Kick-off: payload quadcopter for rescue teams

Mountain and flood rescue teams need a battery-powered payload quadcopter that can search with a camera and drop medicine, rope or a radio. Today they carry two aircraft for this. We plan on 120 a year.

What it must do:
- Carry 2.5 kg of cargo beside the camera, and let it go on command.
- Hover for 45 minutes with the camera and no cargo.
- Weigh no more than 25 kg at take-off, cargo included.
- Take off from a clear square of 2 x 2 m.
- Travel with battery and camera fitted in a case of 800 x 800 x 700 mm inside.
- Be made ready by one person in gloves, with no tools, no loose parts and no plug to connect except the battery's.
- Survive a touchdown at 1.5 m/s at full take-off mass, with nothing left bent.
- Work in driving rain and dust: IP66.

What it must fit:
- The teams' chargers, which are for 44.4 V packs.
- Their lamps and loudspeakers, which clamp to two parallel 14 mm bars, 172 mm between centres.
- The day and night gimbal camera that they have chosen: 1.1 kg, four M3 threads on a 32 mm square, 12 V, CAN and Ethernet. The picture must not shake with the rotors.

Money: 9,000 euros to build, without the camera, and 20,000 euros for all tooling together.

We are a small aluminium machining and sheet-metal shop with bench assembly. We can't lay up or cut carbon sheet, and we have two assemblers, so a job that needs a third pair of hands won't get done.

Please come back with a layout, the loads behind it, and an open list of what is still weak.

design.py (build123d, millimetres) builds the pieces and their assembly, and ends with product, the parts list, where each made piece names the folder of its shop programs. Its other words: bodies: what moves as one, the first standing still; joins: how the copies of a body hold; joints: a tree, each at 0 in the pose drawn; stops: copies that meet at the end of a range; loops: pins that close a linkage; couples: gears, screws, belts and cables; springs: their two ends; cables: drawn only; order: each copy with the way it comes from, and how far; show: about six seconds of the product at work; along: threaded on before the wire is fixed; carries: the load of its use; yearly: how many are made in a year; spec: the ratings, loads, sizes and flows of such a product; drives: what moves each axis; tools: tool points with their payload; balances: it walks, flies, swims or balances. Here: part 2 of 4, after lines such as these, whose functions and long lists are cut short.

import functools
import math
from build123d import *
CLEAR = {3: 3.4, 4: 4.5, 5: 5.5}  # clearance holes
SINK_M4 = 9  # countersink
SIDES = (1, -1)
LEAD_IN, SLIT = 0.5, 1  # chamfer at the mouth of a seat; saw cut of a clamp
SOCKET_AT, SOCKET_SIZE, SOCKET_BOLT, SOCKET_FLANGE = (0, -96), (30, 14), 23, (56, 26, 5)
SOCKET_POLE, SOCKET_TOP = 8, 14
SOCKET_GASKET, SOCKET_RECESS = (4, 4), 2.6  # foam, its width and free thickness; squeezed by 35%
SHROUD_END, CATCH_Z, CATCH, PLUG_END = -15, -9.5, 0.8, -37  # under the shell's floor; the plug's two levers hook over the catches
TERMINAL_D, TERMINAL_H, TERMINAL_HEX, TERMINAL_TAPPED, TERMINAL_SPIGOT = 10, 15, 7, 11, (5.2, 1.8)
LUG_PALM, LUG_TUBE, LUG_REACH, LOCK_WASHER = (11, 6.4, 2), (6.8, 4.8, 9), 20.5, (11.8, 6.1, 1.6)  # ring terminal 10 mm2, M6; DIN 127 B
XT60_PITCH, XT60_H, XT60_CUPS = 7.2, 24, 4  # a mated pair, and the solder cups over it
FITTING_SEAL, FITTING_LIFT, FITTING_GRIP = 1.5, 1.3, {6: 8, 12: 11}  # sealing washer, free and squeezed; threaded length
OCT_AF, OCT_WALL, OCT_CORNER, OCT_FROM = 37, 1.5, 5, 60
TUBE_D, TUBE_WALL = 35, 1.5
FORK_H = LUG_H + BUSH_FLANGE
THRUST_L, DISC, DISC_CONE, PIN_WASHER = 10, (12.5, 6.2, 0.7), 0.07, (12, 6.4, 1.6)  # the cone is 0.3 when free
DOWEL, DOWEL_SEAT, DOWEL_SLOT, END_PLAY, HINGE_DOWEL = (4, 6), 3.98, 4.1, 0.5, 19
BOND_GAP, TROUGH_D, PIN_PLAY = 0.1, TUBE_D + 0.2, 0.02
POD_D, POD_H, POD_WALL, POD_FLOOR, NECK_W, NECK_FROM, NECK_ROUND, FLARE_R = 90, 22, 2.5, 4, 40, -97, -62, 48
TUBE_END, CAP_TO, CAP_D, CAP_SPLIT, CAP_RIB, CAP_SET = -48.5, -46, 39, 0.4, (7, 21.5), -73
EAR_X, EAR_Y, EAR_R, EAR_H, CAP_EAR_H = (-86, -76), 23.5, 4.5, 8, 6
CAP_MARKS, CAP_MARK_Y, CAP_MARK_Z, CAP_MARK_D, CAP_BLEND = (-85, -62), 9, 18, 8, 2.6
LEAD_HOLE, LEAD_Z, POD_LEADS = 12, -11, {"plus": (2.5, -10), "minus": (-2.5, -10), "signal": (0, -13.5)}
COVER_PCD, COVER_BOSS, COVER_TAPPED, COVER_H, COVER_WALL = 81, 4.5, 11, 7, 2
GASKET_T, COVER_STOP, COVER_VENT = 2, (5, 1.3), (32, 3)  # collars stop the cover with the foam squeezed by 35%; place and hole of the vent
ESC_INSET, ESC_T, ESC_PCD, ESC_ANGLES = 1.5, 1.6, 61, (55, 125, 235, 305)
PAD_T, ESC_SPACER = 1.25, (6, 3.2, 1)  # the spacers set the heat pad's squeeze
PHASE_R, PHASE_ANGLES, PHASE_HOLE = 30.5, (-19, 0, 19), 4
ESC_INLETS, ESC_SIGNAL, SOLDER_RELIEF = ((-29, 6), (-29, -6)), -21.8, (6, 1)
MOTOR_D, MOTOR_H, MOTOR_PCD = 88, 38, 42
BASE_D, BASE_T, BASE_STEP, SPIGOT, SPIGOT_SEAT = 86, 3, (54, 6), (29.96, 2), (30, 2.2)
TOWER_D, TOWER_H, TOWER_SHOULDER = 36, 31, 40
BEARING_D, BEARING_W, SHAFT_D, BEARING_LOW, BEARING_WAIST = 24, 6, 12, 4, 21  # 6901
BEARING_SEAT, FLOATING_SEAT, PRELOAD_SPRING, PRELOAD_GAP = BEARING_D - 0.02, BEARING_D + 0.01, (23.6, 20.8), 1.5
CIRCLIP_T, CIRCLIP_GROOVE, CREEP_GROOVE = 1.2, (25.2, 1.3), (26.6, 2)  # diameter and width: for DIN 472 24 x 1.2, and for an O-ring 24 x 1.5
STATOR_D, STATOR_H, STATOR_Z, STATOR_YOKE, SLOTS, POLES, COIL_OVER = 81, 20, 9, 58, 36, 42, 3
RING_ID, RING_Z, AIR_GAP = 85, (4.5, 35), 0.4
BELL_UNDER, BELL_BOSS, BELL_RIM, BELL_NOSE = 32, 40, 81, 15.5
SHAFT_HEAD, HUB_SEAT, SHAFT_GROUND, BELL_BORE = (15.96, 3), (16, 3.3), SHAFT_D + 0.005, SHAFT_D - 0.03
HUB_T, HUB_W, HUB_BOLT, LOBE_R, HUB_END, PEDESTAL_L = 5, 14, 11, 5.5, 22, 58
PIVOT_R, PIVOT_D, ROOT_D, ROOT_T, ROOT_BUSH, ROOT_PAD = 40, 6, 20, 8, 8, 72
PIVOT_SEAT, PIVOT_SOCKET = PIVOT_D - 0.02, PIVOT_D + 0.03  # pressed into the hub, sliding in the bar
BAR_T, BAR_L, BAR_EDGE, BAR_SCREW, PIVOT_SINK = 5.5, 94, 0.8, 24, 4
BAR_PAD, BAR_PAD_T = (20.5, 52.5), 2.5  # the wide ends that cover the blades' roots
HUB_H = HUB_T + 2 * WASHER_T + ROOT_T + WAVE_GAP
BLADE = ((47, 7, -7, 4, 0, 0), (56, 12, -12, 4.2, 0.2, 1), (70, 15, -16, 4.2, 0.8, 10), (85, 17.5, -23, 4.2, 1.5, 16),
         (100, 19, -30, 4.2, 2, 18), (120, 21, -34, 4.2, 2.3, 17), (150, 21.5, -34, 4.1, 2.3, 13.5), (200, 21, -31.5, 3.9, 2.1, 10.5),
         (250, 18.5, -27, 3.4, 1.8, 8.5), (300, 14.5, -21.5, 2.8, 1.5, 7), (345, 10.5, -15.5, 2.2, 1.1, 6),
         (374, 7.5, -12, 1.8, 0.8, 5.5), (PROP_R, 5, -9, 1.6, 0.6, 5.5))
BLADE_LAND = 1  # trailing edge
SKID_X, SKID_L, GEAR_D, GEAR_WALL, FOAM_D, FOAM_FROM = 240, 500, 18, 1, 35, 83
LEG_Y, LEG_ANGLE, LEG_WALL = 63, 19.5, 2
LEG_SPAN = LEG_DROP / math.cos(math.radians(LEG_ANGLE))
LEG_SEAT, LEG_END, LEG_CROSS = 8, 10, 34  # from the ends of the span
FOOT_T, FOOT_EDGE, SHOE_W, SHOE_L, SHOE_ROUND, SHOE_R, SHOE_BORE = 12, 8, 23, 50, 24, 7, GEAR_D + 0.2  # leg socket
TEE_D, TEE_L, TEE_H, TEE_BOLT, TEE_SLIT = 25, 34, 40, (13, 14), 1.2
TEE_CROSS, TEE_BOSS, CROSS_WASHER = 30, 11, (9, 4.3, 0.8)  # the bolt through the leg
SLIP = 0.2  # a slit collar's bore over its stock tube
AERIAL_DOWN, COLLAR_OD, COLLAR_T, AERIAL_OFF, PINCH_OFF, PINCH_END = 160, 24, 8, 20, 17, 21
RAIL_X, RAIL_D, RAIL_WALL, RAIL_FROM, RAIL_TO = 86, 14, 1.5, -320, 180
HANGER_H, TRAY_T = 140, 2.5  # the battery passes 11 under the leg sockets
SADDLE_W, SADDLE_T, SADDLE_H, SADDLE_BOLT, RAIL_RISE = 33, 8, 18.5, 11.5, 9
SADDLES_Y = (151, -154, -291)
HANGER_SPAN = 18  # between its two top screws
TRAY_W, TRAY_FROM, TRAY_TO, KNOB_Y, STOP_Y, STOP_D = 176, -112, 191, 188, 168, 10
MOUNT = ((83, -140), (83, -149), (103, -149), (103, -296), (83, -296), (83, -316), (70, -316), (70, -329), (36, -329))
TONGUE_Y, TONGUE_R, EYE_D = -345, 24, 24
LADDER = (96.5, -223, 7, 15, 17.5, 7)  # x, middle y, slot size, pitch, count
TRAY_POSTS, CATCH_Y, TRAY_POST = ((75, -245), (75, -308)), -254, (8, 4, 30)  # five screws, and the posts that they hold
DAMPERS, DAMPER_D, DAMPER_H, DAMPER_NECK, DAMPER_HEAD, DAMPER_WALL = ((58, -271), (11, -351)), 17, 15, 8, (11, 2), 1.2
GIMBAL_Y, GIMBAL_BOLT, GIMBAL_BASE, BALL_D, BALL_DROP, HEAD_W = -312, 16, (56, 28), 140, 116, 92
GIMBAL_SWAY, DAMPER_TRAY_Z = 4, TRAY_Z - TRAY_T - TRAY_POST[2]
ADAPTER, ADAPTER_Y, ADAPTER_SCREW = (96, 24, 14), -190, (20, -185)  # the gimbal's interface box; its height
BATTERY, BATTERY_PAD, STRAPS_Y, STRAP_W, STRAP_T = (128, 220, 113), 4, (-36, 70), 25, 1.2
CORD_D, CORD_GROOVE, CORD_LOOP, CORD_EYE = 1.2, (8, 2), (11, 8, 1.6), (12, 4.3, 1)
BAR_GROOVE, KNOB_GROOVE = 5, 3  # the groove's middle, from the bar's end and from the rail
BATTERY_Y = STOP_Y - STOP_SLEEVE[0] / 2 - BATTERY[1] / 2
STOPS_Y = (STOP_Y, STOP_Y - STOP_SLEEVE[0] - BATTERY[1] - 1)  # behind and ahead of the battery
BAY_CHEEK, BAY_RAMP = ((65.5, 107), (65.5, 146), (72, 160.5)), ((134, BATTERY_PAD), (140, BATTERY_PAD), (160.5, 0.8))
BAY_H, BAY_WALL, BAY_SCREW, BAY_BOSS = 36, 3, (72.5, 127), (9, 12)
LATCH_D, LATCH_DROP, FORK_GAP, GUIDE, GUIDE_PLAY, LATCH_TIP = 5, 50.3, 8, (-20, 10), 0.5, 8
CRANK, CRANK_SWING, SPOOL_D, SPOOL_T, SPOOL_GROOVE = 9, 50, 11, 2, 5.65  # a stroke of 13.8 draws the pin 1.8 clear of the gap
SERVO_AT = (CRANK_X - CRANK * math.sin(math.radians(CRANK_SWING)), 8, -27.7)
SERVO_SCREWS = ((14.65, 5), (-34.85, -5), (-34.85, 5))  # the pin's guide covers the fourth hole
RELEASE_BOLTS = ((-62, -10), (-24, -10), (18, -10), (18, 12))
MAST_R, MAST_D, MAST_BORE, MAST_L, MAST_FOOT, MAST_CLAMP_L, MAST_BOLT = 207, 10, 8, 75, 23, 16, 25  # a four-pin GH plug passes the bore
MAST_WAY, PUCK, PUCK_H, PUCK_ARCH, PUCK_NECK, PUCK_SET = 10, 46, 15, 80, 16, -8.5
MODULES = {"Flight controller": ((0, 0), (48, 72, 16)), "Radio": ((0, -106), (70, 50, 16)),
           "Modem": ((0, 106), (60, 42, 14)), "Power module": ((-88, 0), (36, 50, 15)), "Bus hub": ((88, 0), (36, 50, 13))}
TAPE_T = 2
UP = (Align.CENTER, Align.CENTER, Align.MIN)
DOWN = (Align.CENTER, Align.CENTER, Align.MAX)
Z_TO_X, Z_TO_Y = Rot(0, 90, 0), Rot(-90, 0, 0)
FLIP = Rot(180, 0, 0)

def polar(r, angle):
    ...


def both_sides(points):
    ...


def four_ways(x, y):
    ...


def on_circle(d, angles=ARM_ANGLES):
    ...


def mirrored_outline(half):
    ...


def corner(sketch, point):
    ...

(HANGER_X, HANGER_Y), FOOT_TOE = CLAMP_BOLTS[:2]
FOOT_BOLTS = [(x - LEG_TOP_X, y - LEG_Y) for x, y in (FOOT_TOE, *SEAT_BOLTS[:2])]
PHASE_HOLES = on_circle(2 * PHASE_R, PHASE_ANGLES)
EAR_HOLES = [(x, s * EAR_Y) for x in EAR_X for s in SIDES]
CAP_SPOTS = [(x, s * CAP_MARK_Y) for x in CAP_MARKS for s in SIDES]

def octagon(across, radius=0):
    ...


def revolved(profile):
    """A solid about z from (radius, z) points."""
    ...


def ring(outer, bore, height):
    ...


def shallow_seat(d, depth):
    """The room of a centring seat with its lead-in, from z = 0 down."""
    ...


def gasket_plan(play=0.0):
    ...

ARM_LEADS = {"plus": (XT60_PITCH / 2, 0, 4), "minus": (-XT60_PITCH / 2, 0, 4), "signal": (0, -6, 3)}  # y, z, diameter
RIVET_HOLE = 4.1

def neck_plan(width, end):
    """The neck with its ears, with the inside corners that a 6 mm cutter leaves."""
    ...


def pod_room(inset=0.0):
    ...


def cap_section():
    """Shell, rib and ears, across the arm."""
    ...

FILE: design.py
def make_pod_cap():
    with BuildPart() as cap:
        with BuildSketch(Plane.YZ.offset(NECK_FROM)):
            add(cap_section())
        extrude(amount=CAP_TO - NECK_FROM)
        with BuildSketch(Plane.XY.offset(CAP_SPLIT)):
            add(neck_plan(CAP_D + 1, CAP_TO))
        extrude(amount=CAP_D, mode=Mode.INTERSECT)
        with Locations(Pos(TUBE_END + END_PLAY, 0, 0) * Z_TO_X):
            Cylinder(TUBE_D / 2, 60, align=DOWN, mode=Mode.SUBTRACT)
        with Locations(*[(x, y, CAP_MARK_Z) for x, y in CAP_SPOTS]):
            Cylinder(CAP_MARK_D / 2, 5, align=UP, mode=Mode.SUBTRACT)
        with Locations(*[(x, y, CAP_EAR_H + 1) for x, y in EAR_HOLES]):
            Hole(CLEAR[3] / 2)
        with Locations((CAP_SET, 0, CAP_RIB[1])):
            Hole(2, 6)
    return cap.part


def make_pod_gasket():
    with BuildPart() as gasket:
        with BuildSketch():
            Circle(POD_D / 2)
            add(pod_room(), mode=Mode.SUBTRACT)
            with Locations(*on_circle(COVER_PCD)):
                Circle(COVER_STOP[0] / 2, mode=Mode.SUBTRACT)
        extrude(amount=GASKET_T)
    return gasket.part


def make_pod_cover():  # z = 0 at its rim
    with BuildPart() as cover:
        Cylinder(POD_D / 2, COVER_H, align=DOWN)
        fillet(cover.edges().sort_by(Axis.Z)[0], 3)
        extrude(pod_room(), amount=COVER_WALL - COVER_H, mode=Mode.SUBTRACT)
        with Locations(*on_circle(COVER_PCD)):
            Cylinder(COVER_STOP[0] / 2, COVER_STOP[1], align=UP)
        with Locations(*[Pos(x, y, -COVER_H) * FLIP for x, y in on_circle(COVER_PCD)]):
            CounterBoreHole(CLEAR[3] / 2, 3.1, COVER_H - 3)
        with Locations((COVER_VENT[0], 0)):
            Hole(COVER_VENT[1] / 2)
        with Locations((0, 0, -COVER_H)), GridLocations(0, 9, 1, 7):
            Box(46, 2, 2, align=DOWN)
    return cover.part


def make_speed_controller():  # its parts face down in the pod
    with BuildPart() as board:
        with BuildSketch():
            add(pod_room(ESC_INSET))
            with Locations(*on_circle(ESC_PCD, ESC_ANGLES)):
                Circle(1.6, mode=Mode.SUBTRACT)
            for d, places in ((3.75, ESC_INLETS), (3, PHASE_HOLES)):
                with Locations(*places):
                    Circle(d / 2, mode=Mode.SUBTRACT)
        extrude(amount=ESC_T)
    return board.part


def make_heat_pad():
    with BuildPart() as pad:
        with BuildSketch():
            add(pod_room(0.5))
            with Locations(*on_circle(ESC_PCD, ESC_ANGLES)):
                Circle(ESC_SPACER[0] / 2, mode=Mode.SUBTRACT)
            with Locations(*PHASE_HOLES, *ESC_INLETS):
                Circle(3.2, mode=Mode.SUBTRACT)
        extrude(amount=PAD_T)
    return pad.part


def make_lead_seal():  # sealant round the leads where they enter the pod
    with BuildPart() as seal:
        with BuildSketch():
            Circle(LEAD_HOLE / 2 - 0.02)
            for lead, (y, z) in POD_LEADS.items():
                with Locations((LEAD_Z - z, y)):
                    Circle(ARM_LEADS[lead][2] / 2, mode=Mode.SUBTRACT)
        extrude(amount=5.5)
    return seal.part


# ======================================================================== motor

BEARING_HIGH = TOWER_H - BEARING_W
SPACER_L = BEARING_HIGH - BEARING_LOW - BEARING_W
SHAFT_FROM = BEARING_LOW + 0.6  # ends short, so that its screw clamps the bearings' inner rings
BASE_TOP = [(TOWER_D / 2 - 0.6, TOWER_H), (TOWER_D / 2, TOWER_H - 0.6), (TOWER_D / 2, STATOR_Z), (TOWER_SHOULDER / 2 - 1.5, STATOR_Z),
            (TOWER_SHOULDER / 2 - 1.5, BASE_STEP[1]), (BASE_STEP[0] / 2, BASE_STEP[1]), (BASE_STEP[0] / 2, BASE_T),
            (BASE_D / 2 - 1, BASE_T), (BASE_D / 2, BASE_T - 1), (BASE_D / 2, 0)]
BASE_UNDER = [(SPIGOT[0] / 2 - 0.5, -SPIGOT[1]), (SPIGOT[0] / 2, 0.5 - SPIGOT[1]), (SPIGOT[0] / 2, 0), (BASE_D / 2, 0)]
SPRING_SEAT = BEARING_HIGH - PRELOAD_GAP
SEAT_TOP = [(FLOATING_SEAT / 2 + 0.5, TOWER_H), (FLOATING_SEAT / 2, TOWER_H - 0.5), (FLOATING_SEAT / 2, SPRING_SEAT), (BEARING_WAIST / 2, SPRING_SEAT)]
SEAT_UNDER = [(BEARING_SEAT / 2 + 0.5, -SPIGOT[1]), (BEARING_SEAT / 2, 0.5 - SPIGOT[1]), (BEARING_SEAT / 2, BEARING_LOW + BEARING_W),
              (BEARING_WAIST / 2, BEARING_LOW + BEARING_W)]
CIRCLIP_FROM, CREEP_Z = BEARING_LOW - CIRCLIP_GROOVE[1], BEARING_HIGH + BEARING_W / 2


def make_motor_base():
    with BuildPart() as base:
        add(revolved(BASE_TOP + BASE_UNDER[-2::-1] + SEAT_UNDER + SEAT_TOP[::-1]))
        for (d, width), start in ((CIRCLIP_GROOVE, CIRCLIP_FROM), (CREEP_GROOVE, CREEP_Z - CREEP_GROOVE[1] / 2)):
            with Locations((0, 0, start)):
                Cylinder(d / 2, width, align=UP, mode=Mode.SUBTRACT)
        with Locations(*[(x, y, BASE_STEP[1]) for x, y in on_circle(MOTOR_PCD)]):
            Hole(2, BASE_STEP[1])
        with Locations(*[(x, y, BASE_T) for x, y in PHASE_HOLES]):
            Hole(PHASE_HOLE / 2, BASE_T)
    return base.part


def make_stator():
    shoe = STATOR_D / 2 - 1.2
    with BuildPart() as stator:
        with BuildSketch():
            Circle(STATOR_D / 2)
            Circle(shoe, mode=Mode.SUBTRACT)
            with PolarLocations(STATOR_D / 2, SLOTS, 180 / SLOTS):
                Rectangle(4, 1.6, mode=Mode.SUBTRACT)
            Circle(STATOR_YOKE / 2)
            with PolarLocations((STATOR_YOKE / 2 + shoe) / 2, SLOTS):
                Rectangle(shoe - STATOR_YOKE / 2 + 1, 2.4)
            with PolarLocations((TOWER_D + STATOR_YOKE) / 4 - 0.5, 12):
                Circle(3, mode=Mode.SUBTRACT)
            Circle(TOWER_D / 2 + 0.02, mode=Mode.SUBTRACT)
        extrude(amount=STATOR_H)
    return stator.part


def make_winding():
    inner, outer = STATOR_YOKE / 2 + 0.3, STATOR_D / 2 - 1.8
    with BuildPart() as winding:
        with BuildSketch(Plane.YZ.offset(inner)):
            with Locations((0, STATOR_H / 2)):
                RectangleRounded(4.8, STATOR_H + 2 * COIL_OVER - 0.4, 1.6)
                Rectangle(2.5, STATOR_H + 0.1, mode=Mode.SUBTRACT)
        coil = extrude(amount=outer - inner, mode=Mode.PRIVATE)
        with PolarLocations(0, SLOTS):
            add(coil)
        add(Pos(0, 0, 0.5 - COIL_OVER) * ring(2 * inner + 3, 2 * inner - 2, 1.5))  # the links from coil to coil
    return winding.part


def make_magnet_ring():
    face = STATOR_D / 2 + AIR_GAP
    with BuildPart() as rotor:
        add(Pos(0, 0, RING_Z[0]) * ring(MOTOR_D, RING_ID, RING_Z[1] - RING_Z[0]))
        with BuildSketch(Plane.XY.offset(STATOR_Z)):
            with PolarLocations(face + 1, POLES):
                Rectangle(2, 5)
        extrude(amount=STATOR_H)
    return rotor.part


BELL_BELOW = [(BELL_NOSE / 2, TOWER_H), (BELL_NOSE / 2, BELL_UNDER), (RING_ID / 2 - 0.52, BELL_UNDER), (RING_ID / 2 - 0.02, BELL_UNDER + 0.5),
              (RING_ID / 2 - 0.02, RING_Z[1]), (MOTOR_D / 2, RING_Z[1])]
BELL_ABOVE = [(MOTOR_D / 2 - 1.2, MOTOR_H), (MOTOR_D / 2, MOTOR_H - 1.2), (MOTOR_D / 2, RING_Z[1])]
BELL_WEB = 2.5


def make_bell():
    with BuildPart() as bell:
        add(revolved([(BELL_BORE / 2, TOWER_H), *BELL_BELOW, *BELL_ABOVE[-2::-1], (BELL_BORE / 2 + 0.5, MOTOR_H), (BELL_BORE / 2, MOTOR_H - 0.5)]))
        add(Pos(0, 0, BELL_UNDER) * ring(BELL_RIM, BELL_BOSS, MOTOR_H - BELL_WEB - BELL_UNDER), mode=Mode.SUBTRACT)
        with Locations(*[(x, y, MOTOR_H) for x, y in four_ways(HUB_BOLT, HUB_BOLT)]):
            Hole(2)
    return bell.part


SHAFT_TAPPED, SHAFT_ROOT = 15, 0.5


def shaft_profile(stock=0.0):
    r, head, top = SHAFT_GROUND / 2 + stock, SHAFT_HEAD[0] / 2, MOTOR_H + SHAFT_HEAD[1]
    return [(r - stock - LEAD_IN, SHAFT_FROM), (r, SHAFT_FROM + LEAD_IN + stock), (r, MOTOR_H), (head, MOTOR_H), (head, top - 0.5), (head - 0.5, top)]


def make_shaft():
    with BuildPart() as shaft:
        add(revolved([(0, SHAFT_FROM), *shaft_profile(), (0, MOTOR_H + SHAFT_HEAD[1])]))
        fillet(shaft.edges().filter_by(GeomType.CIRCLE).filter_by_position(Axis.Z, MOTOR_H - 0.1, MOTOR_H + 0.1).sort_by(SortBy.RADIUS)[0], SHAFT_ROOT)
        with Locations(Pos(0, 0, SHAFT_FROM) * FLIP):
            Hole(2.5, SHAFT_TAPPED)
    return shaft.part


SPACER_D, SPACER_BORE, SPACER_COLLAR = 15, SHAFT_D + 0.2, (BEARING_WAIST - 0.6, 5)  # the collar centres it for the shaft


def make_bearing_spacer():
    with BuildPart() as spacer:
        Cylinder(SPACER_D / 2, SPACER_L, align=UP)
        with Locations((0, 0, SPACER_L / 2)):
            Cylinder(SPACER_COLLAR[0] / 2, SPACER_COLLAR[1])
        Hole(SPACER_BORE / 2)
    return spacer.part


# ======================================================================== propeller

def make_hub():
    with BuildPart() as hub:
        with BuildSketch() as plan:
            Rectangle(2 * PIVOT_R, HUB_W + 2)
            Rectangle(2 * HUB_BOLT, 2 * HUB_BOLT + 3)
            with Locations(*four_ways(HUB_BOLT, HUB_BOLT)):
                Circle(LOBE_R)
            with Locations(*both_sides([(PIVOT_R - 2, 0)])):
                SlotCenterToCenter(4, HUB_END)
            fillet([v for v in plan.vertices() if 0.1 < abs(v.Y) and abs(v.X) < PIVOT_R - 5
                    and min(abs(abs(v.Y) - y) for y in (HUB_W / 2 + 1, HUB_BOLT + 1.5)) < 0.01], 3.2)
        extrude(amount=HUB_T)
        with BuildSketch():
            RectangleRounded(PEDESTAL_L, HUB_W, 3)
        extrude(amount=HUB_H)
        add(FLIP * shallow_seat(*HUB_SEAT), mode=Mode.SUBTRACT)
        with Locations(*[(x, y, HUB_T) for x, y in four_ways(HUB_BOLT, HUB_BOLT)]):
            Hole(CLEAR[4] / 2, HUB_T)
        with Locations(*[(s * PIVOT_R, 0, HUB_T) for s in SIDES]):
            CounterSinkHole(PIVOT_SEAT / 2, PIVOT_D / 2 + 0.3, counter_sink_angle=90)
        with Locations(*[(s * BAR_SCREW, 0, HUB_H) for s in SIDES]):
            Hole(2)
        with BuildSketch(Plane.XY.offset(HUB_H)):  # lightens it, under the bar
            RectangleRounded(2 * BAR_SCREW - 10, HUB_W - 4, 3.2)
        extrude(amount=HUB_T - HUB_H, mode=Mode.SUBTRACT)
    return hub.part


def make_hub_bar():
    with BuildPart() as bar:
        with BuildSketch():
            SlotOverall(BAR_L, HUB_W)
        extrude(amount=BAR_T)
        chamfer(bar.edges().group_by(Axis.Z)[-1], BAR_EDGE)
        with BuildSketch() as pads:
            SlotOverall(2 * BAR_PAD[1], HUB_END)
            Rectangle(2 * BAR_PAD[0], 2 * HUB_END, mode=Mode.SUBTRACT)
            Rectangle(2 * BAR_SCREW, HUB_W)
            fillet([corner(pads, p) for p in four_ways(BAR_PAD[0], HUB_END / 2)], 2)
            fillet([corner(pads, p) for p in four_ways(BAR_PAD[0], HUB_W / 2)], 1.6)
        extrude(amount=BAR_PAD_T)
        with Locations(*[(s * BAR_SCREW, 0, BAR_T) for s in SIDES]):
            CounterSinkHole(CLEAR[4] / 2, SINK_M4 / 2, counter_sink_angle=90)
        with Locations(*[Pos(s * PIVOT_R, 0, 0) * FLIP for s in SIDES]):
            CounterSinkHole(PIVOT_SOCKET / 2, PIVOT_D / 2 + 0.3, PIVOT_SINK, 90)
    return bar.part


def blade_rows():
    """BLADE at closer steps, on curves that never overshoot its rows."""
    rates = [[(v - u) / (b[0] - a[0]) for u, v in zip(a, b)] for a, b in zip(BLADE, BLADE[1:])]
    slopes = [rates[0], *([2 * p * q / (p + q) if p * q > 0 else 0 for p, q in zip(a, b)] for a, b in zip(rates, rates[1:])), rates[-1]]
    rows = []
    for a, b, p, q in zip(BLADE, BLADE[1:], slopes, slopes[1:]):
        step = b[0] - a[0]
        count = max(round(step / 9), 1)
        for t in (k / count for k in range(count)):
            rows.append([(1 + 2 * t) * (1 - t) ** 2 * u + t * (1 - t) ** 2 * step * du + t * t * (3 - 2 * t) * v + t * t * (t - 1) * step * dv
                         for u, v, du, dv in zip(a, b, p, q)])
    return [*rows, BLADE[-1]]


def camber_point(row, share):
    """(y, z) on the section's mean line, at a share of the chord."""
    _, lead, trail, _, camber, angle = row
    y = lead + (trail - lead) * share
    return y, y * math.tan(math.radians(angle)) + 4 * camber * share * (1 - share)


def aerofoil(row, hand):
    radius, thick, points = row[0], row[3], []
    for k in range(-8, 9):
        s = (k / 8) ** 2
        half = 5 * (thick - 0.3 * BLADE_LAND) * (0.297 * s ** 0.5 - 0.126 * s - 0.352 * s ** 2 + 0.284 * s ** 3 - 0.103 * s ** 4) + s * BLADE_LAND / 2
        y, z = camber_point(row, s)
        points.append((radius - PIVOT_R, hand * y, z + math.copysign(half, k)))
    return Wire([Edge.make_spline(points, parameters=list(range(len(points)))), Edge.make_line(points[-1], points[0])])


@functools.cache
def blade(hand):
    """About its pivot; hand 1 turns anticlockwise. Solid at the root, where the fibres run round the eye."""
    tip = HUB_W / 2
    pad = ROOT_PAD - PIVOT_R - tip
    with BuildPart() as body:
        with BuildSketch():
            Circle(ROOT_D / 2)
            with Locations((pad, 0)):
                Circle(tip)
            Polygon((0, -ROOT_D / 2), (pad, -tip), (pad, tip), (0, ROOT_D / 2), align=None)
        extrude(amount=ROOT_T / 2, both=True, taper=3)
        add(Solid.make_loft([aerofoil(row, hand) for row in blade_rows()]))
        Hole((ROOT_BUSH + BOND_GAP) / 2)
    return body.part


def make_left_blade():
    return blade(1)


def make_right_blade():
    return blade(-1)


# ======================================================================== landing gear

LEG_LEAN = Rot(0, -LEG_ANGLE, 0)  # -z runs down the leg, outward along x
LEG_L = LEG_SPAN - LEG_SEAT - LEG_END


def leg_socket(mirrored):
    toe, outer, inner = FOOT_BOLTS
    with BuildPart() as socket:
        with BuildSketch(Plane(LEG_LEAN)):
            Rectangle(SHOE_W, SHOE_W)
        extrude(amount=SHOE_ROUND, both=True)
        with BuildSketch(Plane(LEG_LEAN)):
            RectangleRounded(SHOE_W, SHOE_W, SHOE_R)
        extrude(amount=-SHOE_L)
        split(bisect_by=Plane.XY, keep=Keep.BOTTOM)
        with BuildSketch():
            Polygon(toe, outer, inner, (toe[0], -toe[1]), align=None)
            offset(amount=FOOT_EDGE)
        extrude(amount=-FOOT_T)
        fillet(socket.edges().filter_by(Axis.Y).filter_by(lambda e: abs(e.center().Z + FOOT_T) < 0.01 and abs(e.length - SHOE_W) < 0.01), 3.2)
        with Locations(LEG_LEAN * Pos(0, 0, -SHOE_L) * FLIP):
            CounterSinkHole(SHOE_BORE / 2, SHOE_BORE / 2 + LEAD_IN, SHOE_L - LEG_SEAT, 90)
        with Locations(LEG_LEAN * Pos(0, 0, -LEG_CROSS) * Rot(90, 0, 0)):
            Cylinder(RIVET_HOLE / 2, 2 * SHOE_W, mode=Mode.SUBTRACT)
        with Locations(*FOOT_BOLTS):
            Hole(2, FOOT_T + 2.5)
        if mirrored:
            mirror(about=Plane.XZ, mode=Mode.REPLACE)
    return socket.part


def make_leg_socket():  # rear right and front left
    return leg_socket(False)


def make_mirrored_leg_socket():
    return leg_socket(True)


def make_leg():  # z = 0 at its top
    with BuildPart() as leg:
        add(Pos(0, 0, -LEG_L) * ring(GEAR_D, GEAR_D - 2 * LEG_WALL, LEG_L))
        with Locations(Pos(0, 0, LEG_SEAT - LEG_CROSS) * Rot(90, 0, 0)):
            Cylinder(RIVET_HOLE / 2, 2 * GEAR_D, mode=Mode.SUBTRACT)
        with Locations(Pos(0, 0, TEE_CROSS - LEG_END - LEG_L) * Z_TO_X):
            Cylinder(RIVET_HOLE / 2, 2 * GEAR_D, mode=Mode.SUBTRACT)
    return leg.part


TEE_PAD, TEE_NUT = 6, 4.5  # from the slit to the seats of the pinch screws and of their nuts


def make_tee():
    """Wraps the skid (along y) and the leg (along z); two screws draw its slit shut, and a bolt through the leg takes the landing's pull."""
    bolts = [(s * TEE_BOLT[0], TEE_BOLT[1]) for s in SIDES]
    with BuildPart() as tee:
        Cylinder(TEE_D / 2, TEE_L, rotation=(90, 0, 0))
        Cylinder(TEE_D / 2 - 0.3, TEE_H, align=UP)
        chamfer(tee.edges().sort_by(Axis.Z)[-1], 1.5)
        with BuildSketch(Plane.YZ) as web:
            Polygon(*mirrored_outline([(TEE_L / 2, 0), (TEE_L / 2, TEE_BOLT[1] + 3), (GEAR_D / 2, TEE_H - 8)]), align=None)
        extrude(amount=TEE_PAD, both=True)
        with Locations(Pos(0, 0, TEE_CROSS) * Z_TO_X):
            Cylinder(TEE_BOSS / 2, TEE_D)
            Hole(RIVET_HOLE / 2)
        with BuildSketch(Plane.YZ.offset(TEE_PAD), Plane.YZ.offset(-TEE_PAD - 10)):
            with Locations(*bolts):
                Circle(3.6)
        extrude(amount=10, mode=Mode.SUBTRACT)
        with BuildSketch(Plane.YZ.offset(TEE_NUT)):
            with Locations(*bolts):
                RegularPolygon(2.85, 6, major_radius=False, rotation=90)
        extrude(amount=TEE_PAD, mode=Mode.SUBTRACT)
        Cylinder(GEAR_D / 2, 2 * TEE_L, rotation=(90, 0, 0), mode=Mode.SUBTRACT)
        with Locations((0, 0, LEG_END)):
            Cylinder(GEAR_D / 2, TEE_H, align=UP, mode=Mode.SUBTRACT)
        Box(TEE_SLIT, 2 * TEE_L, TEE_H, align=UP, mode=Mode.SUBTRACT)
        with BuildSketch(Plane.YZ):
            with Locations(*bolts):
                Circle(CLEAR[3] / 2)
        extrude(amount=TEE_D, both=True, mode=Mode.SUBTRACT)
    return tee.part


def make_skid():
    return ring(GEAR_D, GEAR_D - 2 * GEAR_WALL, SKID_L)


FOAM_L, FOAM_BORE = SKID_L / 2 + 2 - FOAM_FROM, GEAR_D - 1


def make_skid_foam():
    return ring(FOAM_D, FOAM_BORE, FOAM_L)


PINCH_W, AERIAL_HOLE = 9, 6.2


def make_aerial_collar():
    """Grips a front leg; the aerial hangs from its tab, on the inner side."""
    with BuildPart() as collar:
        with BuildSketch() as plan:
            Circle(COLLAR_OD / 2)
            with Locations((-AERIAL_OFF / 2, 0)):
                SlotCenterToCenter(AERIAL_OFF, 12)
            RectangleRounded(PINCH_W, PINCH_END, 1, align=(Align.CENTER, Align.MIN))
            fillet([v for v in plan.vertices() if abs(math.hypot(v.X, v.Y) - COLLAR_OD / 2) < 0.01 and abs(v.Y) > 1], 3.2)
            Circle((GEAR_D + SLIP) / 2, mode=Mode.SUBTRACT)
            Rectangle(SLIT, 40, align=(Align.CENTER, Align.MIN), mode=Mode.SUBTRACT)
            with Locations((-AERIAL_OFF, 0)):
                Circle(AERIAL_HOLE / 2, mode=Mode.SUBTRACT)
        extrude(amount=COLLAR_T)
        with Locations(Pos(0, PINCH_OFF, COLLAR_T / 2) * Z_TO_X):
            Cylinder(CLEAR[3] / 2, PINCH_W, align=UP, mode=Mode.SUBTRACT)
            Cylinder(1.5, PINCH_W, align=DOWN, mode=Mode.SUBTRACT)
    return collar.part


# ======================================================================== rails, tray and mount

RAIL_L = RAIL_TO - RAIL_FROM


def make_rail():
    with BuildPart() as rail:
        add(ring(RAIL_D, RAIL_D - 2 * RAIL_WALL, RAIL_L))
        with Locations(*[Pos(0, 0, RAIL_TO - y) * Z_TO_X for y in STOPS_Y]):
            Cylinder(CLEAR[4] / 2, 2 * RAIL_D, mode=Mode.SUBTRACT)
    return rail.part


def saddle(column=()):
    """A slit collar on a plate; its outer screw, at +x, draws the slit shut. Origin: on the plate, under the rail."""
    with BuildPart() as clamp:
        with BuildSketch(Plane.XZ) as section:
            Rectangle(SADDLE_W, SADDLE_H, align=(Align.CENTER, Align.MIN))
            fillet(section.vertices().group_by(Axis.Y)[-1], 2)
            if column:
                add(column)
                fillet(corner(section, (COLUMN[1], SADDLE_H)), 3.2)
        extrude(amount=SADDLE_T / 2, both=True)
        with Locations(Pos(0, -SADDLE_T / 2, RAIL_RISE) * Rot(90, 0, 0)):
            CounterSinkHole((RAIL_D + SLIP) / 2, RAIL_D / 2 + LEAD_IN, counter_sink_angle=90)
        with Locations((0, 0, RAIL_RISE)):
            Box(SADDLE_W, 2 * SADDLE_T, SLIT, align=(Align.MIN, Align.CENTER, Align.CENTER), mode=Mode.SUBTRACT)
        with Locations((SADDLE_BOLT, 0, 0)):
            Cylinder(CLEAR[4] / 2, RAIL_RISE, align=UP, mode=Mode.SUBTRACT)
            Cylinder(2, SADDLE_H, align=UP, mode=Mode.SUBTRACT)
        with Locations((-SADDLE_BOLT, 0, 0)):
            Cylinder(2, HANGER_TAPPED if column else SADDLE_H, align=UP, mode=Mode.SUBTRACT)
    return clamp.part


def make_rail_clamp():
    return saddle()


HANGER_BOLTS = (HANGER_X - RAIL_X, HANGER_X - RAIL_X - HANGER_SPAN)
HANGER_TAPPED, HANGER_HEAD, COLUMN = 15, 8, (HANGER_BOLTS[0] - 3.5, -5)

def make_hanger():
    (inner, outer), tip, under = COLUMN, HANGER_BOLTS[1] - 5, HANGER_H - HANGER_HEAD
    with BuildSketch() as column:
        Polygon((inner, 0), (outer, 0), (outer, HANGER_H), (tip, HANGER_H), (tip, under), (inner, under), align=None)
        fillet(corner(column, (inner, under)), 4)
        with Locations(((inner + outer) / 2, HANGER_H / 2 + 2)), GridLocations(0, 44, 1, 2):
            SlotOverall(39, 7, rotation=90, mode=Mode.SUBTRACT)
    with BuildPart() as hanger:
        add(saddle(column.sketch))
        with Locations(*[(x, 0, HANGER_H) for x in HANGER_BOLTS]):
            Hole(2, HANGER_TAPPED)
    return hanger.part


def saddle_holes(stations, sides=SIDES):
    return both_sides([(RAIL_X + s * SADDLE_BOLT, y) for y in stations for s in sides])


TRAY_STATIONS = (SADDLES_Y[0], HANGER_Y, -HANGER_Y)


def make_tray():
    with BuildPart() as tray:
        with BuildSketch() as plan:
            with Locations((0, (TRAY_FROM + TRAY_TO) / 2)):
                RectangleRounded(TRAY_W, TRAY_TO - TRAY_FROM, 4)
            with Locations(*[(0, y) for y in TRAY_STATIONS]):
                RectangleRounded(2 * RAIL_X + SADDLE_W + 2, 13, 3)
            with Locations((0, KNOB_Y)):
                Circle(16)
            fillet([corner(plan, (s * 16, TRAY_TO)) for s in SIDES], 10)
            with Locations(*saddle_holes(TRAY_STATIONS), (0, KNOB_Y), *both_sides([BAY_SCREW])):
                Circle(CLEAR[4] / 2, mode=Mode.SUBTRACT)
            with Locations(*RELEASE_BOLTS):
                Circle(CLEAR[3] / 2, mode=Mode.SUBTRACT)
            with Locations(*both_sides([(BATTERY[0] / 2 + STRAP_T / 2, y) for y in STRAPS_Y])):
                RectangleRounded(3.5, STRAP_W + 3, 1.2, mode=Mode.SUBTRACT)
            with Locations(*both_sides([(30, y) for y in (-74, 52, 118)])):  # windows
                RectangleRounded(48, 52, 8, mode=Mode.SUBTRACT)
        extrude(amount=-TRAY_T)
    return tray.part


def make_battery_pad():
    front, rear = BATTERY_Y - BATTERY[1] / 2 + 3, BAY_RAMP[0][0] - 0.5
    with BuildPart() as pad:
        with BuildSketch():
            with Locations((0, (front + rear) / 2)):
                RectangleRounded(BATTERY[0] - 6, rear - front, 6)
            with Locations((-18, 1)):
                RectangleRounded(98, 40, 6, mode=Mode.SUBTRACT)
        extrude(amount=BATTERY_PAD)
    return pad.part


def make_battery_guide():  # a ramp lifts the pack onto its pad, and flared cheeks lead it between the hangers from 8 aside
    outside = [(x + BAY_WALL, y) for x, y in reversed(BAY_CHEEK)]
    with BuildPart() as guide:
        with BuildSketch():
            Polygon(*BAY_CHEEK[::-1], *outside[::-1], align=None)
        extrude(amount=BAY_H)
        with Locations(BAY_SCREW):
            Cylinder(BAY_BOSS[0] / 2, BAY_BOSS[1], align=UP)
            Cylinder(1.4, BAY_BOSS[1] - 2, align=UP, mode=Mode.SUBTRACT)
        with BuildSketch(Plane.YZ):
            Polygon((BAY_RAMP[0][0], 0), (BAY_RAMP[-1][0], 0), *BAY_RAMP[::-1], align=None)
        extrude(amount=outside[-1][0])
        with Locations((RAIL_X, SADDLES_Y[0] - SADDLE_T / 2 - 0.5, 0)):  # room for the rail clamp
            Box(SADDLE_W + 0.6, 20, SADDLE_H + 0.7, align=(Align.CENTER, Align.MIN, Align.MIN), mode=Mode.SUBTRACT)
        mirror(about=Plane.YZ)
    return guide.part


STOP_L, STOP_TAPPED = 2 * RAIL_X - RAIL_D, 16


def cord_groove(outer, middle):
    """The room of a cord's groove round z."""
    root, width = CORD_GROOVE
    return Pos(0, 0, middle - width / 2) * ring(outer + 2, root, width)


def make_stop_bar():
    with BuildPart() as bar:
        Cylinder(STOP_D / 2, STOP_L, align=UP)
        chamfer(bar.edges().filter_by(GeomType.CIRCLE), 0.5)
        with Locations(FLIP, Pos(0, 0, STOP_L)):
            Hole(2, STOP_TAPPED)
        add(cord_groove(STOP_D, STOP_L - BAR_GROOVE), mode=Mode.SUBTRACT)
    return bar.part


def window(points, radius=1.2):
    with BuildSketch() as shape:
        for s in SIDES:
            Polygon(*[(s * x, y) for x, y in points][::s], align=None)
        fillet(shape.vertices(), radius)
    return shape.sketch


MOUNT_EYES, POST_HOLES = both_sides([(41.5, -298)]), both_sides([*TRAY_POSTS, (0, CATCH_Y)])
TONGUE_FLANK = (polar(TONGUE_R, -30)[0], TONGUE_Y + polar(TONGUE_R, -30)[1])
MOUNT_WINDOWS = (((29, -194), (53, -194), (53, -180), (29, -180)), ((9, -230), (23, -230), (23, -208), (9, -208)),
                 ((37, -225), (57, -207), (37, -207)), ((43, -231), (56, -231), (56, -220)),
                 ((37, -250), (55, -250), (55, -243), (37, -243)), ((15, -249), (24, -249), (24, -243), (15, -243)),
                 ((10, -265.5), (26, -265.5), (26, -262.5), (10, -262.5)), ((37, -265.5), (55, -265.5), (55, -262.5), (37, -262.5)),
                 ((7, -294), (19, -294), (26, -280), (7, -280)), ((7, -315), (24, -315), (19, -304), (7, -304)))
MOUNT_HOLES = {8: ((31, -163),), 5: ((44, -279), (44, -319), (31.5, -321), (59, -315)),
               4: ((0, -175), (20, -175), (40, -175), (75, -177), (75, -277), (58, -237), (0, -271))}


def make_mount_plate():
    x, y, width, length, pitch, count = LADDER
    with BuildPart() as plate:
        with BuildSketch() as plan:
            Polygon(*mirrored_outline([*MOUNT, TONGUE_FLANK])[::-1], align=None)
            fillet([corner(plan, p) for p in both_sides(MOUNT)], 2)
            with Locations((0, TONGUE_Y)):
                Circle(TONGUE_R)
            with Locations(*MOUNT_EYES, (0, TONGUE_Y - 3)):
                Circle(EYE_D / 2, mode=Mode.SUBTRACT)
            with Locations(*both_sides([(x, y)])), GridLocations(0, pitch, 1, count):
                RectangleRounded(width, length, 1.2, mode=Mode.SUBTRACT)
            for points in MOUNT_WINDOWS:
                add(window(points), mode=Mode.SUBTRACT)
            for d, places in MOUNT_HOLES.items():
                with Locations(*both_sides(places)):
                    Circle(d / 2, mode=Mode.SUBTRACT)
            with Locations(*saddle_holes(SADDLES_Y[1:]), *POST_HOLES, *both_sides([ADAPTER_SCREW])):
                Circle(CLEAR[4] / 2, mode=Mode.SUBTRACT)
        extrude(amount=-TRAY_T)
    return plate.part


GIMBAL_SCREWS = [(x, GIMBAL_Y + y) for x, y in four_ways(GIMBAL_BOLT, GIMBAL_BOLT)]


DAMPER_TRAY, DAMPER_TRAY_WINDOW = ((26, -204), (26, -237), (83, -237), *MOUNT[5:]), (39, -250, 48, 14)


def make_damper_tray():  # hangs on posts under the mount plate; its opening stops the camera's sway, and would catch its plate
    with BuildPart() as tray:
        with BuildSketch() as plan:
            Polygon(*mirrored_outline([*DAMPER_TRAY, TONGUE_FLANK])[::-1], align=None)
            fillet([corner(plan, p) for p in both_sides(DAMPER_TRAY)], 4)
            with Locations((0, TONGUE_Y)):
                Circle(TONGUE_R)
            with Locations((0, GIMBAL_Y)):
                Circle(GIMBAL_BASE[0] / 2 + GIMBAL_SWAY, mode=Mode.SUBTRACT)
            with Locations((0, MOUNT_EYES[0][1])):
                SlotCenterToCenter(2 * MOUNT_EYES[0][0], EYE_D, mode=Mode.SUBTRACT)
            with Locations(*both_sides([DAMPER_TRAY_WINDOW[:2]])):
                RectangleRounded(*DAMPER_TRAY_WINDOW[2:], 4, mode=Mode.SUBTRACT)
            with Locations(*both_sides(DAMPERS)):
                Circle(DAMPER_NECK / 2, mode=Mode.SUBTRACT)
            with Locations(*POST_HOLES):
                Circle(CLEAR[4] / 2, mode=Mode.SUBTRACT)
        extrude(amount=-TRAY_T)
    return tray.part


def make_gimbal_plate():
    rear = DAMPERS[0][1]
    with BuildPart() as plate:
        with BuildSketch():
            with Locations((0, GIMBAL_Y)):
                Circle(GIMBAL_BASE[0] / 2)
            with Locations((0, (rear + DAMPERS[1][1]) / 2)):
                Rectangle(2 * GIMBAL_BOLT, rear - DAMPERS[1][1])
            for x, y in DAMPERS:
                with Locations((0, y)):
                    SlotCenterToCenter(2 * x, DAMPER_D)
            with Locations(*both_sides(DAMPERS)):
                Circle(DAMPER_NECK / 2, mode=Mode.SUBTRACT)
            with Locations(*GIMBAL_SCREWS):
                Circle(CLEAR[3] / 2, mode=Mode.SUBTRACT)
        extrude(amount=TRAY_T)
    return plate.part


def make_release_frame():  # z = 0 under the tray
    x, y, ear = SERVO_AT
    with BuildPart() as frame:
        with BuildSketch():
            with Locations((-24, 2)):
                RectangleRounded(96, 38, 5)
            with Locations((x - 10.1, y + 5)):
                Rectangle(41.4, 31, mode=Mode.SUBTRACT)
        extrude(amount=-4)
        for start, end in ((x - 39, x - 30.8), (x + 10.6, x + 19)):  # posts above the servo's ears
            with Locations(((start + end) / 2, y, 0)):
                Box(end - start, 20, -ear, align=DOWN)
        with BuildSketch(Plane.XZ) as fork:
            bottom, face = -LATCH_DROP - 7, GUIDE[0] + GUIDE_PLAY
            Polygon((x + 18, 0), (x + 18, -LATCH_DROP + 5), (face, -LATCH_DROP + 5), (face, bottom), (GUIDE[1], bottom), (GUIDE[1], 0), align=None)
            with Locations((0, bottom)):
                SlotOverall(44, FORK_GAP, rotation=90, mode=Mode.SUBTRACT)
            with Locations((-1, -18)):
                SlotOverall(22, 11, rotation=90, mode=Mode.SUBTRACT)
        extrude(amount=7, both=True)
        with Locations(Pos(0, 0, -LATCH_DROP) * Z_TO_X):
            Cylinder(LATCH_D / 2 + 0.15, 60, mode=Mode.SUBTRACT)
        with Locations(*RELEASE_BOLTS):
            Hole(CLEAR[3] / 2, 4)
        with Locations(*[Pos(x + dx, y + dy, ear) * FLIP for dx, dy in SERVO_SCREWS]):
            Hole(1.4, 10)
    return frame.part


SPOOL_END = GUIDE[0] - 2 * SPOOL_T - SPOOL_GROOVE


def make_release_pin():  # along z; the crank runs between its two collars
    with BuildPart() as pin:
        add(revolved([(0, SPOOL_END), (SPOOL_D / 2, SPOOL_END), (SPOOL_D / 2, GUIDE[0]), (LATCH_D / 2, GUIDE[0]),
                      (LATCH_D / 2, LATCH_TIP - 1), (LATCH_D / 2 - 1, LATCH_TIP), (0, LATCH_TIP)]))
        add(Pos(0, 0, SPOOL_END + SPOOL_T) * ring(2 * SPOOL_D, LATCH_D, SPOOL_GROOVE), mode=Mode.SUBTRACT)
    return pin.part


# ======================================================================== satellite mast

MAST_EAR = 6


def mast_clamp(with_socket):
    with BuildPart() as clamp:
        with BuildSketch(Plane.YZ):
            add(octagon(OCT_AF + 5, OCT_CORNER + 2.5))
        extrude(amount=MAST_CLAMP_L / 2, both=True)
        with BuildSketch():
            RectangleRounded(MAST_CLAMP_L, 2 * MAST_BOLT + 8, 4)
        extrude(amount=MAST_EAR)
        if with_socket:
            Cylinder(MAST_CLAMP_L / 2 - 0.5, MAST_FOOT + 15, align=UP)
            with Locations((0, 0, MAST_FOOT)):
                Cylinder(MAST_D / 2 + 0.1, 20, align=UP, mode=Mode.SUBTRACT)
        split(bisect_by=Plane.XY.offset(0.4))
        with BuildSketch(Plane.YZ):
            add(octagon(OCT_AF, OCT_CORNER))
        extrude(amount=MAST_CLAMP_L, both=True, mode=Mode.SUBTRACT)
        if with_socket:  # a spigot locates it in the tube and keeps the lead off the hole's edge
            with Locations((0, 0, OCT_AF / 2 - OCT_WALL)):
                Cylinder(MAST_WAY / 2 - 0.2, 2 * OCT_WALL, align=UP)
            with Locations((0, 0, MAST_FOOT)):
                Hole(MAST_BORE / 2)
        with Locations(*[(0, s * MAST_BOLT, MAST_EAR) for s in SIDES]):
            Hole(CLEAR[3] / 2)
    return clamp.part


def make_mast_clamp():
    return mast_clamp(True)


def make_mast_strap():
    return mast_clamp(False)


def make_mast():
    return ring(MAST_D, MAST_BORE, MAST_L)


# ======================================================================== bought units

def make_puck():  # z = 0 at the mast's top
    with BuildPart() as puck:
        with BuildSketch(Plane.XY.offset(-5)):
            RectangleRounded(PUCK, PUCK, 11)
        extrude(amount=PUCK_H)
        for across in (Plane.YZ, Plane.XZ):  # two arches, which meet in a crease along each diagonal
            with BuildSketch(across) as arch:
                with Locations((0, PUCK_H - 5 - PUCK_ARCH)):
                    Circle(PUCK_ARCH)
                Rectangle(PUCK, 2 * PUCK_H, mode=Mode.INTERSECT)
                fillet([corner(arch, (s * PUCK / 2, PUCK_H)) for s in SIDES], 3)
            extrude(amount=PUCK, both=True, mode=Mode.INTERSECT)
        with Locations((0, 0, -12)):
            Cylinder(PUCK_NECK / 2, 8, align=UP)
        Cylinder(MAST_D / 2 + 0.05, 12, align=DOWN, mode=Mode.SUBTRACT)
        Box(6.4, 4.3, 5, align=UP, mode=Mode.SUBTRACT)  # its four-pin GH socket, over the mast's bore
        with Locations(Pos(PUCK_NECK / 2, 0, PUCK_SET) * Z_TO_X):
            Hole(1.5, 4)
    return puck.part


def make_battery():
    w, l, h = BATTERY
    with BuildPart() as pack:
        Box(w, l, h, align=UP)
        fillet(pack.edges().filter_by(Axis.Y), 6)
        with BuildSketch(Plane.XY.offset(h - 30)):  # pull handle
            with Locations((0, l / 2)):
                RectangleRounded(32, 22, 4)
                RectangleRounded(24, 14, 2, mode=Mode.SUBTRACT)
        extrude(amount=8)
    return pack.part


def make_strap():
    w, top = BATTERY[0], BATTERY_PAD + BATTERY[2]
    with BuildPart() as strap:
        with BuildSketch(Plane.XZ):
            with Locations((0, (top - TRAY_T) / 2)):
                Rectangle(w + 2 * STRAP_T, top + TRAY_T + 2 * STRAP_T)
                Rectangle(w, top + TRAY_T, mode=Mode.SUBTRACT)
        extrude(amount=STRAP_W / 2, both=True)
    return strap.part


def module(name):
    """A cased unit on its foam tape, with a row of sockets in each end."""
    w, l, h = MODULES[name][1]
    with BuildPart() as case:
        with BuildSketch(Plane.XY.offset(TAPE_T)):
            RectangleRounded(w, l, 4)
        extrude(amount=h)
        chamfer(case.edges().group_by(Axis.Z)[-1], 1)
        Box(w - 6, l - 6, TAPE_T, align=UP)
        with Locations(*[(0, s * l / 2, TAPE_T + h / 2) for s in SIDES]), GridLocations(10, 0, int(w // 12), 1):
            Box(7, 3, 5, mode=Mode.SUBTRACT)
        if name == "Radio":  # its cooling fan
            with Locations((0, 0, TAPE_T + h)):
                Box(32, 32, 7, align=UP)
                Cylinder(14.5, 7, align=UP, mode=Mode.SUBTRACT)
                Cylinder(6, 6, align=UP)
                with PolarLocations(10, 7):
                    Box(9.5, 1, 5, align=UP)
    return case.part


def panel_fitting(thread, profile, grip=0, bore=0):
    """z = 0 under its collar; its thread points down."""
    grip = grip or FITTING_GRIP[thread]
    return revolved([(bore / 2, -grip), (thread / 2, -grip), (thread / 2, 0), *profile, (bore / 2, profile[-1][1])])


def make_vent():
    return panel_fitting(12, [(8, 0), (8, 3), (6.5, 3), (6.5, 16), (5.5, 17)])


def make_service_socket():
    with BuildPart() as socket:
        add(panel_fitting(12, [(8, 0), (8, 3), (7, 3), (7, 16), (5, 18)]))
        with Locations((0, 0, 6)), PolarLocations(7.5, 10):  # the cap's flutes
            Cylinder(1.2, 12, align=UP, mode=Mode.SUBTRACT)
    return socket.part


def make_safety_button():  # stands proud, for gloves
    return panel_fitting(12, [(8, 0), (8, 3), (6, 3), (6, 6), (5, 7)])


def make_gland():
    return panel_fitting(12, [(8.5, 0), (8.5, 4), (6, 4), (6, 6), (8.3, 6), (8.3, 17), (6, 21)], bore=4.2)


def make_stub_aerial():
    return panel_fitting(6, [(5, 0), (5, 8), (4, 9), (4, 31), (3, 32)])


def make_radio_aerial():
    return panel_fitting(6, [(5, 0), (5, 22), (4.5, 24), (4, 108), (2.5, 110)], 13)


def make_modem_aerial():
    with BuildPart() as aerial:
        add(panel_fitting(6, [(4.5, 0), (4.5, 2), (3.5, 2), (3.5, 13), (4.8, 13), (4.8, 28)]))
        with Locations(Pos(0, 0, 22) * Z_TO_X):
            Cone(5, 4, 85, align=UP)
    return aerial.part


def make_blade_aerial():
    with BuildPart() as aerial:
        add(panel_fitting(6, [(5, 0), (5, 12)]))
        with BuildSketch(Plane.XY.offset(11)):
            RectangleRounded(24, 58, 5)
        extrude(amount=2.5)
    return aerial.part


def make_main_socket():  # z = 0 under the shell's floor
    (w, l), end = SOCKET_SIZE, SOCKET_SIZE[0] / 2
    with BuildPart() as socket:
        with BuildSketch():
            RectangleRounded(*SOCKET_FLANGE[:2], 5)
            with Locations(*both_sides([(SOCKET_BOLT, 0)])):
                Circle(CLEAR[4] / 2, mode=Mode.SUBTRACT)
        extrude(amount=-SOCKET_FLANGE[2])
        extrude(gasket_plan(0.2), amount=-SOCKET_RECESS, mode=Mode.SUBTRACT)
        with BuildSketch(Plane.XY.offset(SHROUD_END)):
            RectangleRounded(w, l, 3.5)
        extrude(amount=SOCKET_TOP - SHROUD_END)
        with BuildSketch(Plane.XZ):
            Polygon(*mirrored_outline([(end, CATCH_Z - 3), (end + CATCH, CATCH_Z - 0.5), (end + CATCH, CATCH_Z)]), align=None)
        extrude(amount=3, both=True)
        with BuildSketch(Plane.XY.offset(SHROUD_END)):
            RectangleRounded(w - 4, l - 4, 2)
        extrude(amount=20, mode=Mode.SUBTRACT)
    return socket.part


def make_main_plug():  # two thumb levers latch it
    (w, l), end, web = SOCKET_SIZE, SOCKET_SIZE[0] / 2, SHROUD_END - 8
    with BuildPart() as plug:
        with BuildSketch(Plane.XY.offset(SHROUD_END)):
            RectangleRounded(w - 4.2, l - 4.2, 1.9)
        extrude(amount=19)
        with BuildSketch(Plane.XY.offset(SHROUD_END)):
            RectangleRounded(w, l, 3.5)
        extrude(amount=PLUG_END - SHROUD_END)
        with BuildSketch(Plane.XZ):
            Polygon((end + 1, PLUG_END + 2), (end + 2.6, PLUG_END + 2), (end + 2.6, CATCH_Z + 2), (end + CATCH, CATCH_Z + 2),
                    (end + 0.1, CATCH_Z + 0.8), (end + 0.1, CATCH_Z + 0.05), (end + 1, CATCH_Z + 0.05), align=None)
            with Locations((end, web)):
                Rectangle(3, 1.2)
            mirror(about=Plane.YZ)
        extrude(amount=3, both=True)
    return plug.part


def make_arm_plug():  # XT60 socket with its plug, keyed by two bevelled corners
    with BuildPart() as plug:
        with BuildSketch() as plan:
            Rectangle(8, 15.6)
            chamfer(plan.vertices().group_by(Axis.Y)[0], 2.5)
        extrude(amount=XT60_H)
        with Locations(*[(0, s * XT60_PITCH / 2, XT60_H) for s in SIDES]):
            Cylinder(2.25, XT60_CUPS, align=UP)
    return plug.part


def make_power_terminal():  # z = 0 on the board; its thread is blind, and a spanner holds its hexagon
    with BuildPart() as terminal:
        Cylinder(TERMINAL_SPIGOT[0] / 2, TERMINAL_SPIGOT[1], align=DOWN)
        Cylinder(TERMINAL_D / 2, TERMINAL_H - TERMINAL_HEX, align=UP)
        with BuildSketch(Plane.XY.offset(TERMINAL_H)):
            RegularPolygon(TERMINAL_D / 2, 6, major_radius=False, rotation=90)
        extrude(amount=-TERMINAL_HEX)
        with Locations((0, 0, TERMINAL_H)):
            Hole(3, TERMINAL_TAPPED)
    return terminal.part


def make_power_lug():  # its lead leaves along x
    (width, hole, thick), (tube, bore, barrel) = LUG_PALM, LUG_TUBE
    with BuildPart() as lug:
        with BuildSketch():
            Circle(width / 2)
            Rectangle(width / 2, width, align=(Align.MIN, Align.CENTER))
            Circle(hole / 2, mode=Mode.SUBTRACT)
        extrude(amount=thick)
        for x, across, high, radius in ((width / 2, width, thick, 0.2 * thick), (LUG_REACH - barrel, tube, tube, tube / 2 - 0.1)):
            with BuildSketch(Plane.YZ.offset(x)):  # the flat palm opens into the tube
                RectangleRounded(across, high, radius, align=(Align.CENTER, Align.MIN))
        loft()
        add(Pos(LUG_REACH - barrel, 0, tube / 2) * Z_TO_X * ring(tube, bore, barrel))
    return lug.part


def make_pod_vent():
    with BuildPart() as patch:
        Cylinder(5, 0.3, align=UP)
    return patch.part


def make_gimbal_adapter():  # z = 0 under the mount plate
    with BuildPart() as box:
        with BuildSketch():
            RectangleRounded(*ADAPTER[:2], 3)
        extrude(amount=-ADAPTER[2])
        chamfer(box.edges().group_by(Axis.Z)[0], 1)
        with Locations(*both_sides([(ADAPTER_SCREW[0], ADAPTER_SCREW[1] - ADAPTER_Y)])):
            Hole(2, 8)
    return box.part


def make_gimbal_base():  # z = 0 under its plate
    with BuildPart() as base:
        Cylinder(GIMBAL_BASE[0] / 2, GIMBAL_BASE[1], align=DOWN)
        chamfer(base.edges().sort_by(Axis.Z)[0], 2)
        Cylinder(10, GIMBAL_BASE[1] + 8, align=DOWN)
        with Locations(*four_ways(GIMBAL_BOLT, GIMBAL_BOLT)):
            Hole(1.5, 8)
    return base.part


def make_gimbal_yoke():  # about the ball's centre
    top = BALL_DROP - GIMBAL_BASE[1] - 0.1
    with BuildPart() as yoke:
        Sphere(BALL_D / 2, rotation=(0, 90, 0))
        Box(BALL_D - 4, BALL_D, BALL_D, mode=Mode.INTERSECT)
        with BuildSketch(Plane.XZ) as bridge:
            Rectangle(HEAD_W + 28, top - 4, align=(Align.CENTER, Align.MIN))
            fillet(bridge.vertices().group_by(Axis.Y)[-1], 22)
        extrude(amount=22, both=True)
        with Locations((0, 0, top)):
            Cylinder(GIMBAL_BASE[0] / 2, 12, align=DOWN)
        with Locations(Z_TO_X):
            Cylinder(BALL_D / 2 + 1, HEAD_W + 0.2, mode=Mode.SUBTRACT)
            Cylinder(10.03, HEAD_W + 16.4, mode=Mode.SUBTRACT)
        with Locations((0, 0, top)):
            Hole(10.03, 8.2)
    return yoke.part


LENSES = ((-9, 7, 14), (16, 8, 8), (9, -16, 7))  # daylight, infrared, range finder
FACE_Y, FACE_W, BROW, HEAD_SCREWS = -52, 50, (35, -61), (38, -29)  # the face lies in a scoop between two brows


def make_gimbal_head():
    with BuildPart() as head:
        Sphere(BALL_D / 2, rotation=(0, 90, 0))
        Box(HEAD_W, BALL_D, BALL_D, mode=Mode.INTERSECT)
        with BuildSketch() as scoop:
            Polygon(*mirrored_outline([(BROW[0], -BALL_D), BROW, (FACE_W / 2, FACE_Y)]), align=None)
            fillet(scoop.vertices().group_by(Axis.Y)[-1], 5)
        extrude(amount=BALL_D, both=True, mode=Mode.SUBTRACT)
        x, y = HEAD_SCREWS
        with Locations(*[(s * x, y, math.sqrt((BALL_D / 2) ** 2 - x * x - y * y) - 5) for s in SIDES]):  # its case screws lie in these
            Cylinder(3, 20, align=UP, mode=Mode.SUBTRACT)
        with Locations(Z_TO_X):
            Cylinder(10, HEAD_W + 16)
        with BuildSketch(Plane.XZ.offset(-FACE_Y)):
            for x, z, r in LENSES:
                with Locations((x, z)):
                    Circle(r)
        extrude(amount=-4, mode=Mode.SUBTRACT)
    return head.part


CLIP_DROP = 4


def make_cable_clip():  # hangs under a plate, the lead along x
    with BuildPart() as clip:
        Box(14, 14, 1.5, align=DOWN)
        Box(6, 6.6, CLIP_DROP + 3.3, align=DOWN)
        fillet(clip.edges().group_by(Axis.Z)[0].filter_by(Axis.X), 3)
        with Locations(Pos(0, 0, -CLIP_DROP) * Z_TO_X):
            Cylinder(2.1, 8, mode=Mode.SUBTRACT)
    return clip.part


def make_damper():  # z = 0 on the damper tray, as the camera's weight squeezes it
    (head, lip), neck, middle = DAMPER_HEAD, DAMPER_NECK / 2, DAMPER_H / 2
    bore, outer = neck - 1.5, middle + TRAY_T
    with BuildPart() as damper:
        with BuildSketch(Plane.XZ.shift_origin((0, 0, middle))):
            Circle(DAMPER_D / 2)
            Rectangle(DAMPER_D, DAMPER_H, mode=Mode.INTERSECT)
            Rectangle(head, DAMPER_H)
            Rectangle(DAMPER_NECK, 2 * outer)
            for s in SIDES:
                Polygon(*mirrored_outline([(head / 2, s * outer), (neck - 0.5, s * (outer + lip))])[::s], align=None)
            Ellipse(DAMPER_D / 2 - DAMPER_WALL, middle - DAMPER_WALL, mode=Mode.SUBTRACT)
            Rectangle(2 * bore, 4 * outer, mode=Mode.SUBTRACT)
            split(bisect_by=Plane.YZ)
        revolve(axis=Axis.Z)
    return damper.part


def make_servo_case():  # the ears' underside on z = 0, the output up
    with BuildPart() as case:
        with Locations((-10.1, 0, -26.7)):
            Box(40.4, 20, 36.7, align=UP)
        with BuildSketch():
            with Locations((-10.1, 0)):
                RectangleRounded(54.5, 20, 1.6)
                with GridLocations(49.5, 10, 2, 2):
                    Circle(2.2, mode=Mode.SUBTRACT)
        extrude(amount=2.5)
        Cylinder(6.5, 11.6, align=UP)
        with Locations((0, 0, 11.6)):
            Hole(3, 4)
    return case.part


def make_servo_output():  # spline and arm
    with BuildPart() as output:
        with Locations((0, 0, 7.7)):
            Cylinder(2.95, 6, align=UP)
        with Locations((0, 0, 11.7)):
            Cylinder(4.5, 4.9, align=UP)
        with BuildSketch(Plane.XY.offset(12.6)):
            with Locations((CRANK / 2, 0)):
                SlotCenterToCenter(CRANK, 7)
            with Locations((CRANK, 0)):
                Circle(1.5, mode=Mode.SUBTRACT)
        extrude(amount=4)
    return output.part


# ======================================================================== standard parts

CAP_HEAD = {3: (5.5, 3, 2.5), 4: (7, 4, 3)}
BUTTON_HEAD = {3: (5.7, 1.65, 2), 4: (7.6, 2.2, 2.5), 5: (9.5, 2.75, 3), 6: (10.5, 3.3, 4)}
NUT = {"ISO10511 M3": (3, 5.5, 2.4, 4), "ISO10511 M4": (4, 7, 3.2, 5), "ISO10511 M5": (5, 8, 4.7, 6.2),
       "ISO4035 M6x0.75": (6, 10, 3.2, 3.2), "ISO4035 M12x1.5": (12, 18, 6, 6)}


def screw(d, length, head, key):
    """head: (radius, z) points from the shank up."""
    with BuildPart() as body:
        add(revolved([(0, -length), (0.38 * d, -length), (d / 2, 0.12 * d - length), *head, (0, head[-1][1])]))
        with BuildSketch(Plane.XY.offset(head[-1][1])):
            RegularPolygon(key / 2, 6, major_radius=False)
        extrude(amount=-0.4 * d, mode=Mode.SUBTRACT)
    return body.part


def cap_screw(d, length):
    across, high, key = CAP_HEAD[d]
    return screw(d, length, [(d / 2, 0), (across / 2, 0), (across / 2, 0.9 * high), (0.45 * across, high)], key)


def button_screw(d, length):
    across, high, key = BUTTON_HEAD[d]
    return screw(d, length, [(d / 2, 0), (across / 2, 0), (across / 2, 0.15 * high), (0.42 * across, 0.6 * high), (0.25 * across, high)], key)


def countersunk_screw(d, length):
    return screw(d, length, [(d / 2, -0.62 * d), (1.12 * d, 0)], 0.62 * d)


def set_screw(d, length):
    return screw(d, length, [(d / 2, 0)], d / 2)


def tapping_screw(d, length):
    head, high = 0.945 * d, 0.83 * d
    with BuildPart() as body:
        add(revolved([(0, -length), (0.1 * d, -length), (d / 2, 0.8 * d - length), (d / 2, 0), (head, 0), (head, 0.58 * high), (0.66 * head, high), (0, high)]))
        with Locations((0, 0, high)), PolarLocations(0, 2, angular_range=180):
            Box(d, 0.7, high, mode=Mode.SUBTRACT)
    return body.part


def make_tether_screw():  # a low dome, which the battery slides over
    return screw(4, 10, [(2, 0), (8, 0), (8, 0.3), (6, 1.4), (4, 2.1), (2, 2.5)], 2.5)


def thumb_screw(across, high, length, groove=0):
    with BuildPart() as body:
        add(revolved([(0, -length), (2, -length), (2, 0), (across / 2, 0), (across / 2, high - 1), (across / 2 - 1.5, high), (0, high)]))
        with PolarLocations(across / 2 + 0.3, 12):
            Cylinder(1, 2 * high + 2, mode=Mode.SUBTRACT)
        if groove:
            add(cord_groove(across, groove), mode=Mode.SUBTRACT)
    return body.part


def nut(name, flange=0):
    d, across, hexagon, high = NUT[name]
    with BuildPart() as body:
        with BuildSketch():
            RegularPolygon(across / 2, 6, major_radius=False)
        extrude(amount=hexagon)
        Cylinder(0.46 * across, high, align=UP)
        if flange:
            Cylinder(flange / 2, 0.8, align=UP)
        Hole(d / 2)
    return body.part


HINGE_PIN_L, HINGE_THREAD = 55, 9.5
DISCS_TOP, DISC_PAIR = -FORK_H - THRUST_L, 2 * DISC[2] + DISC_CONE
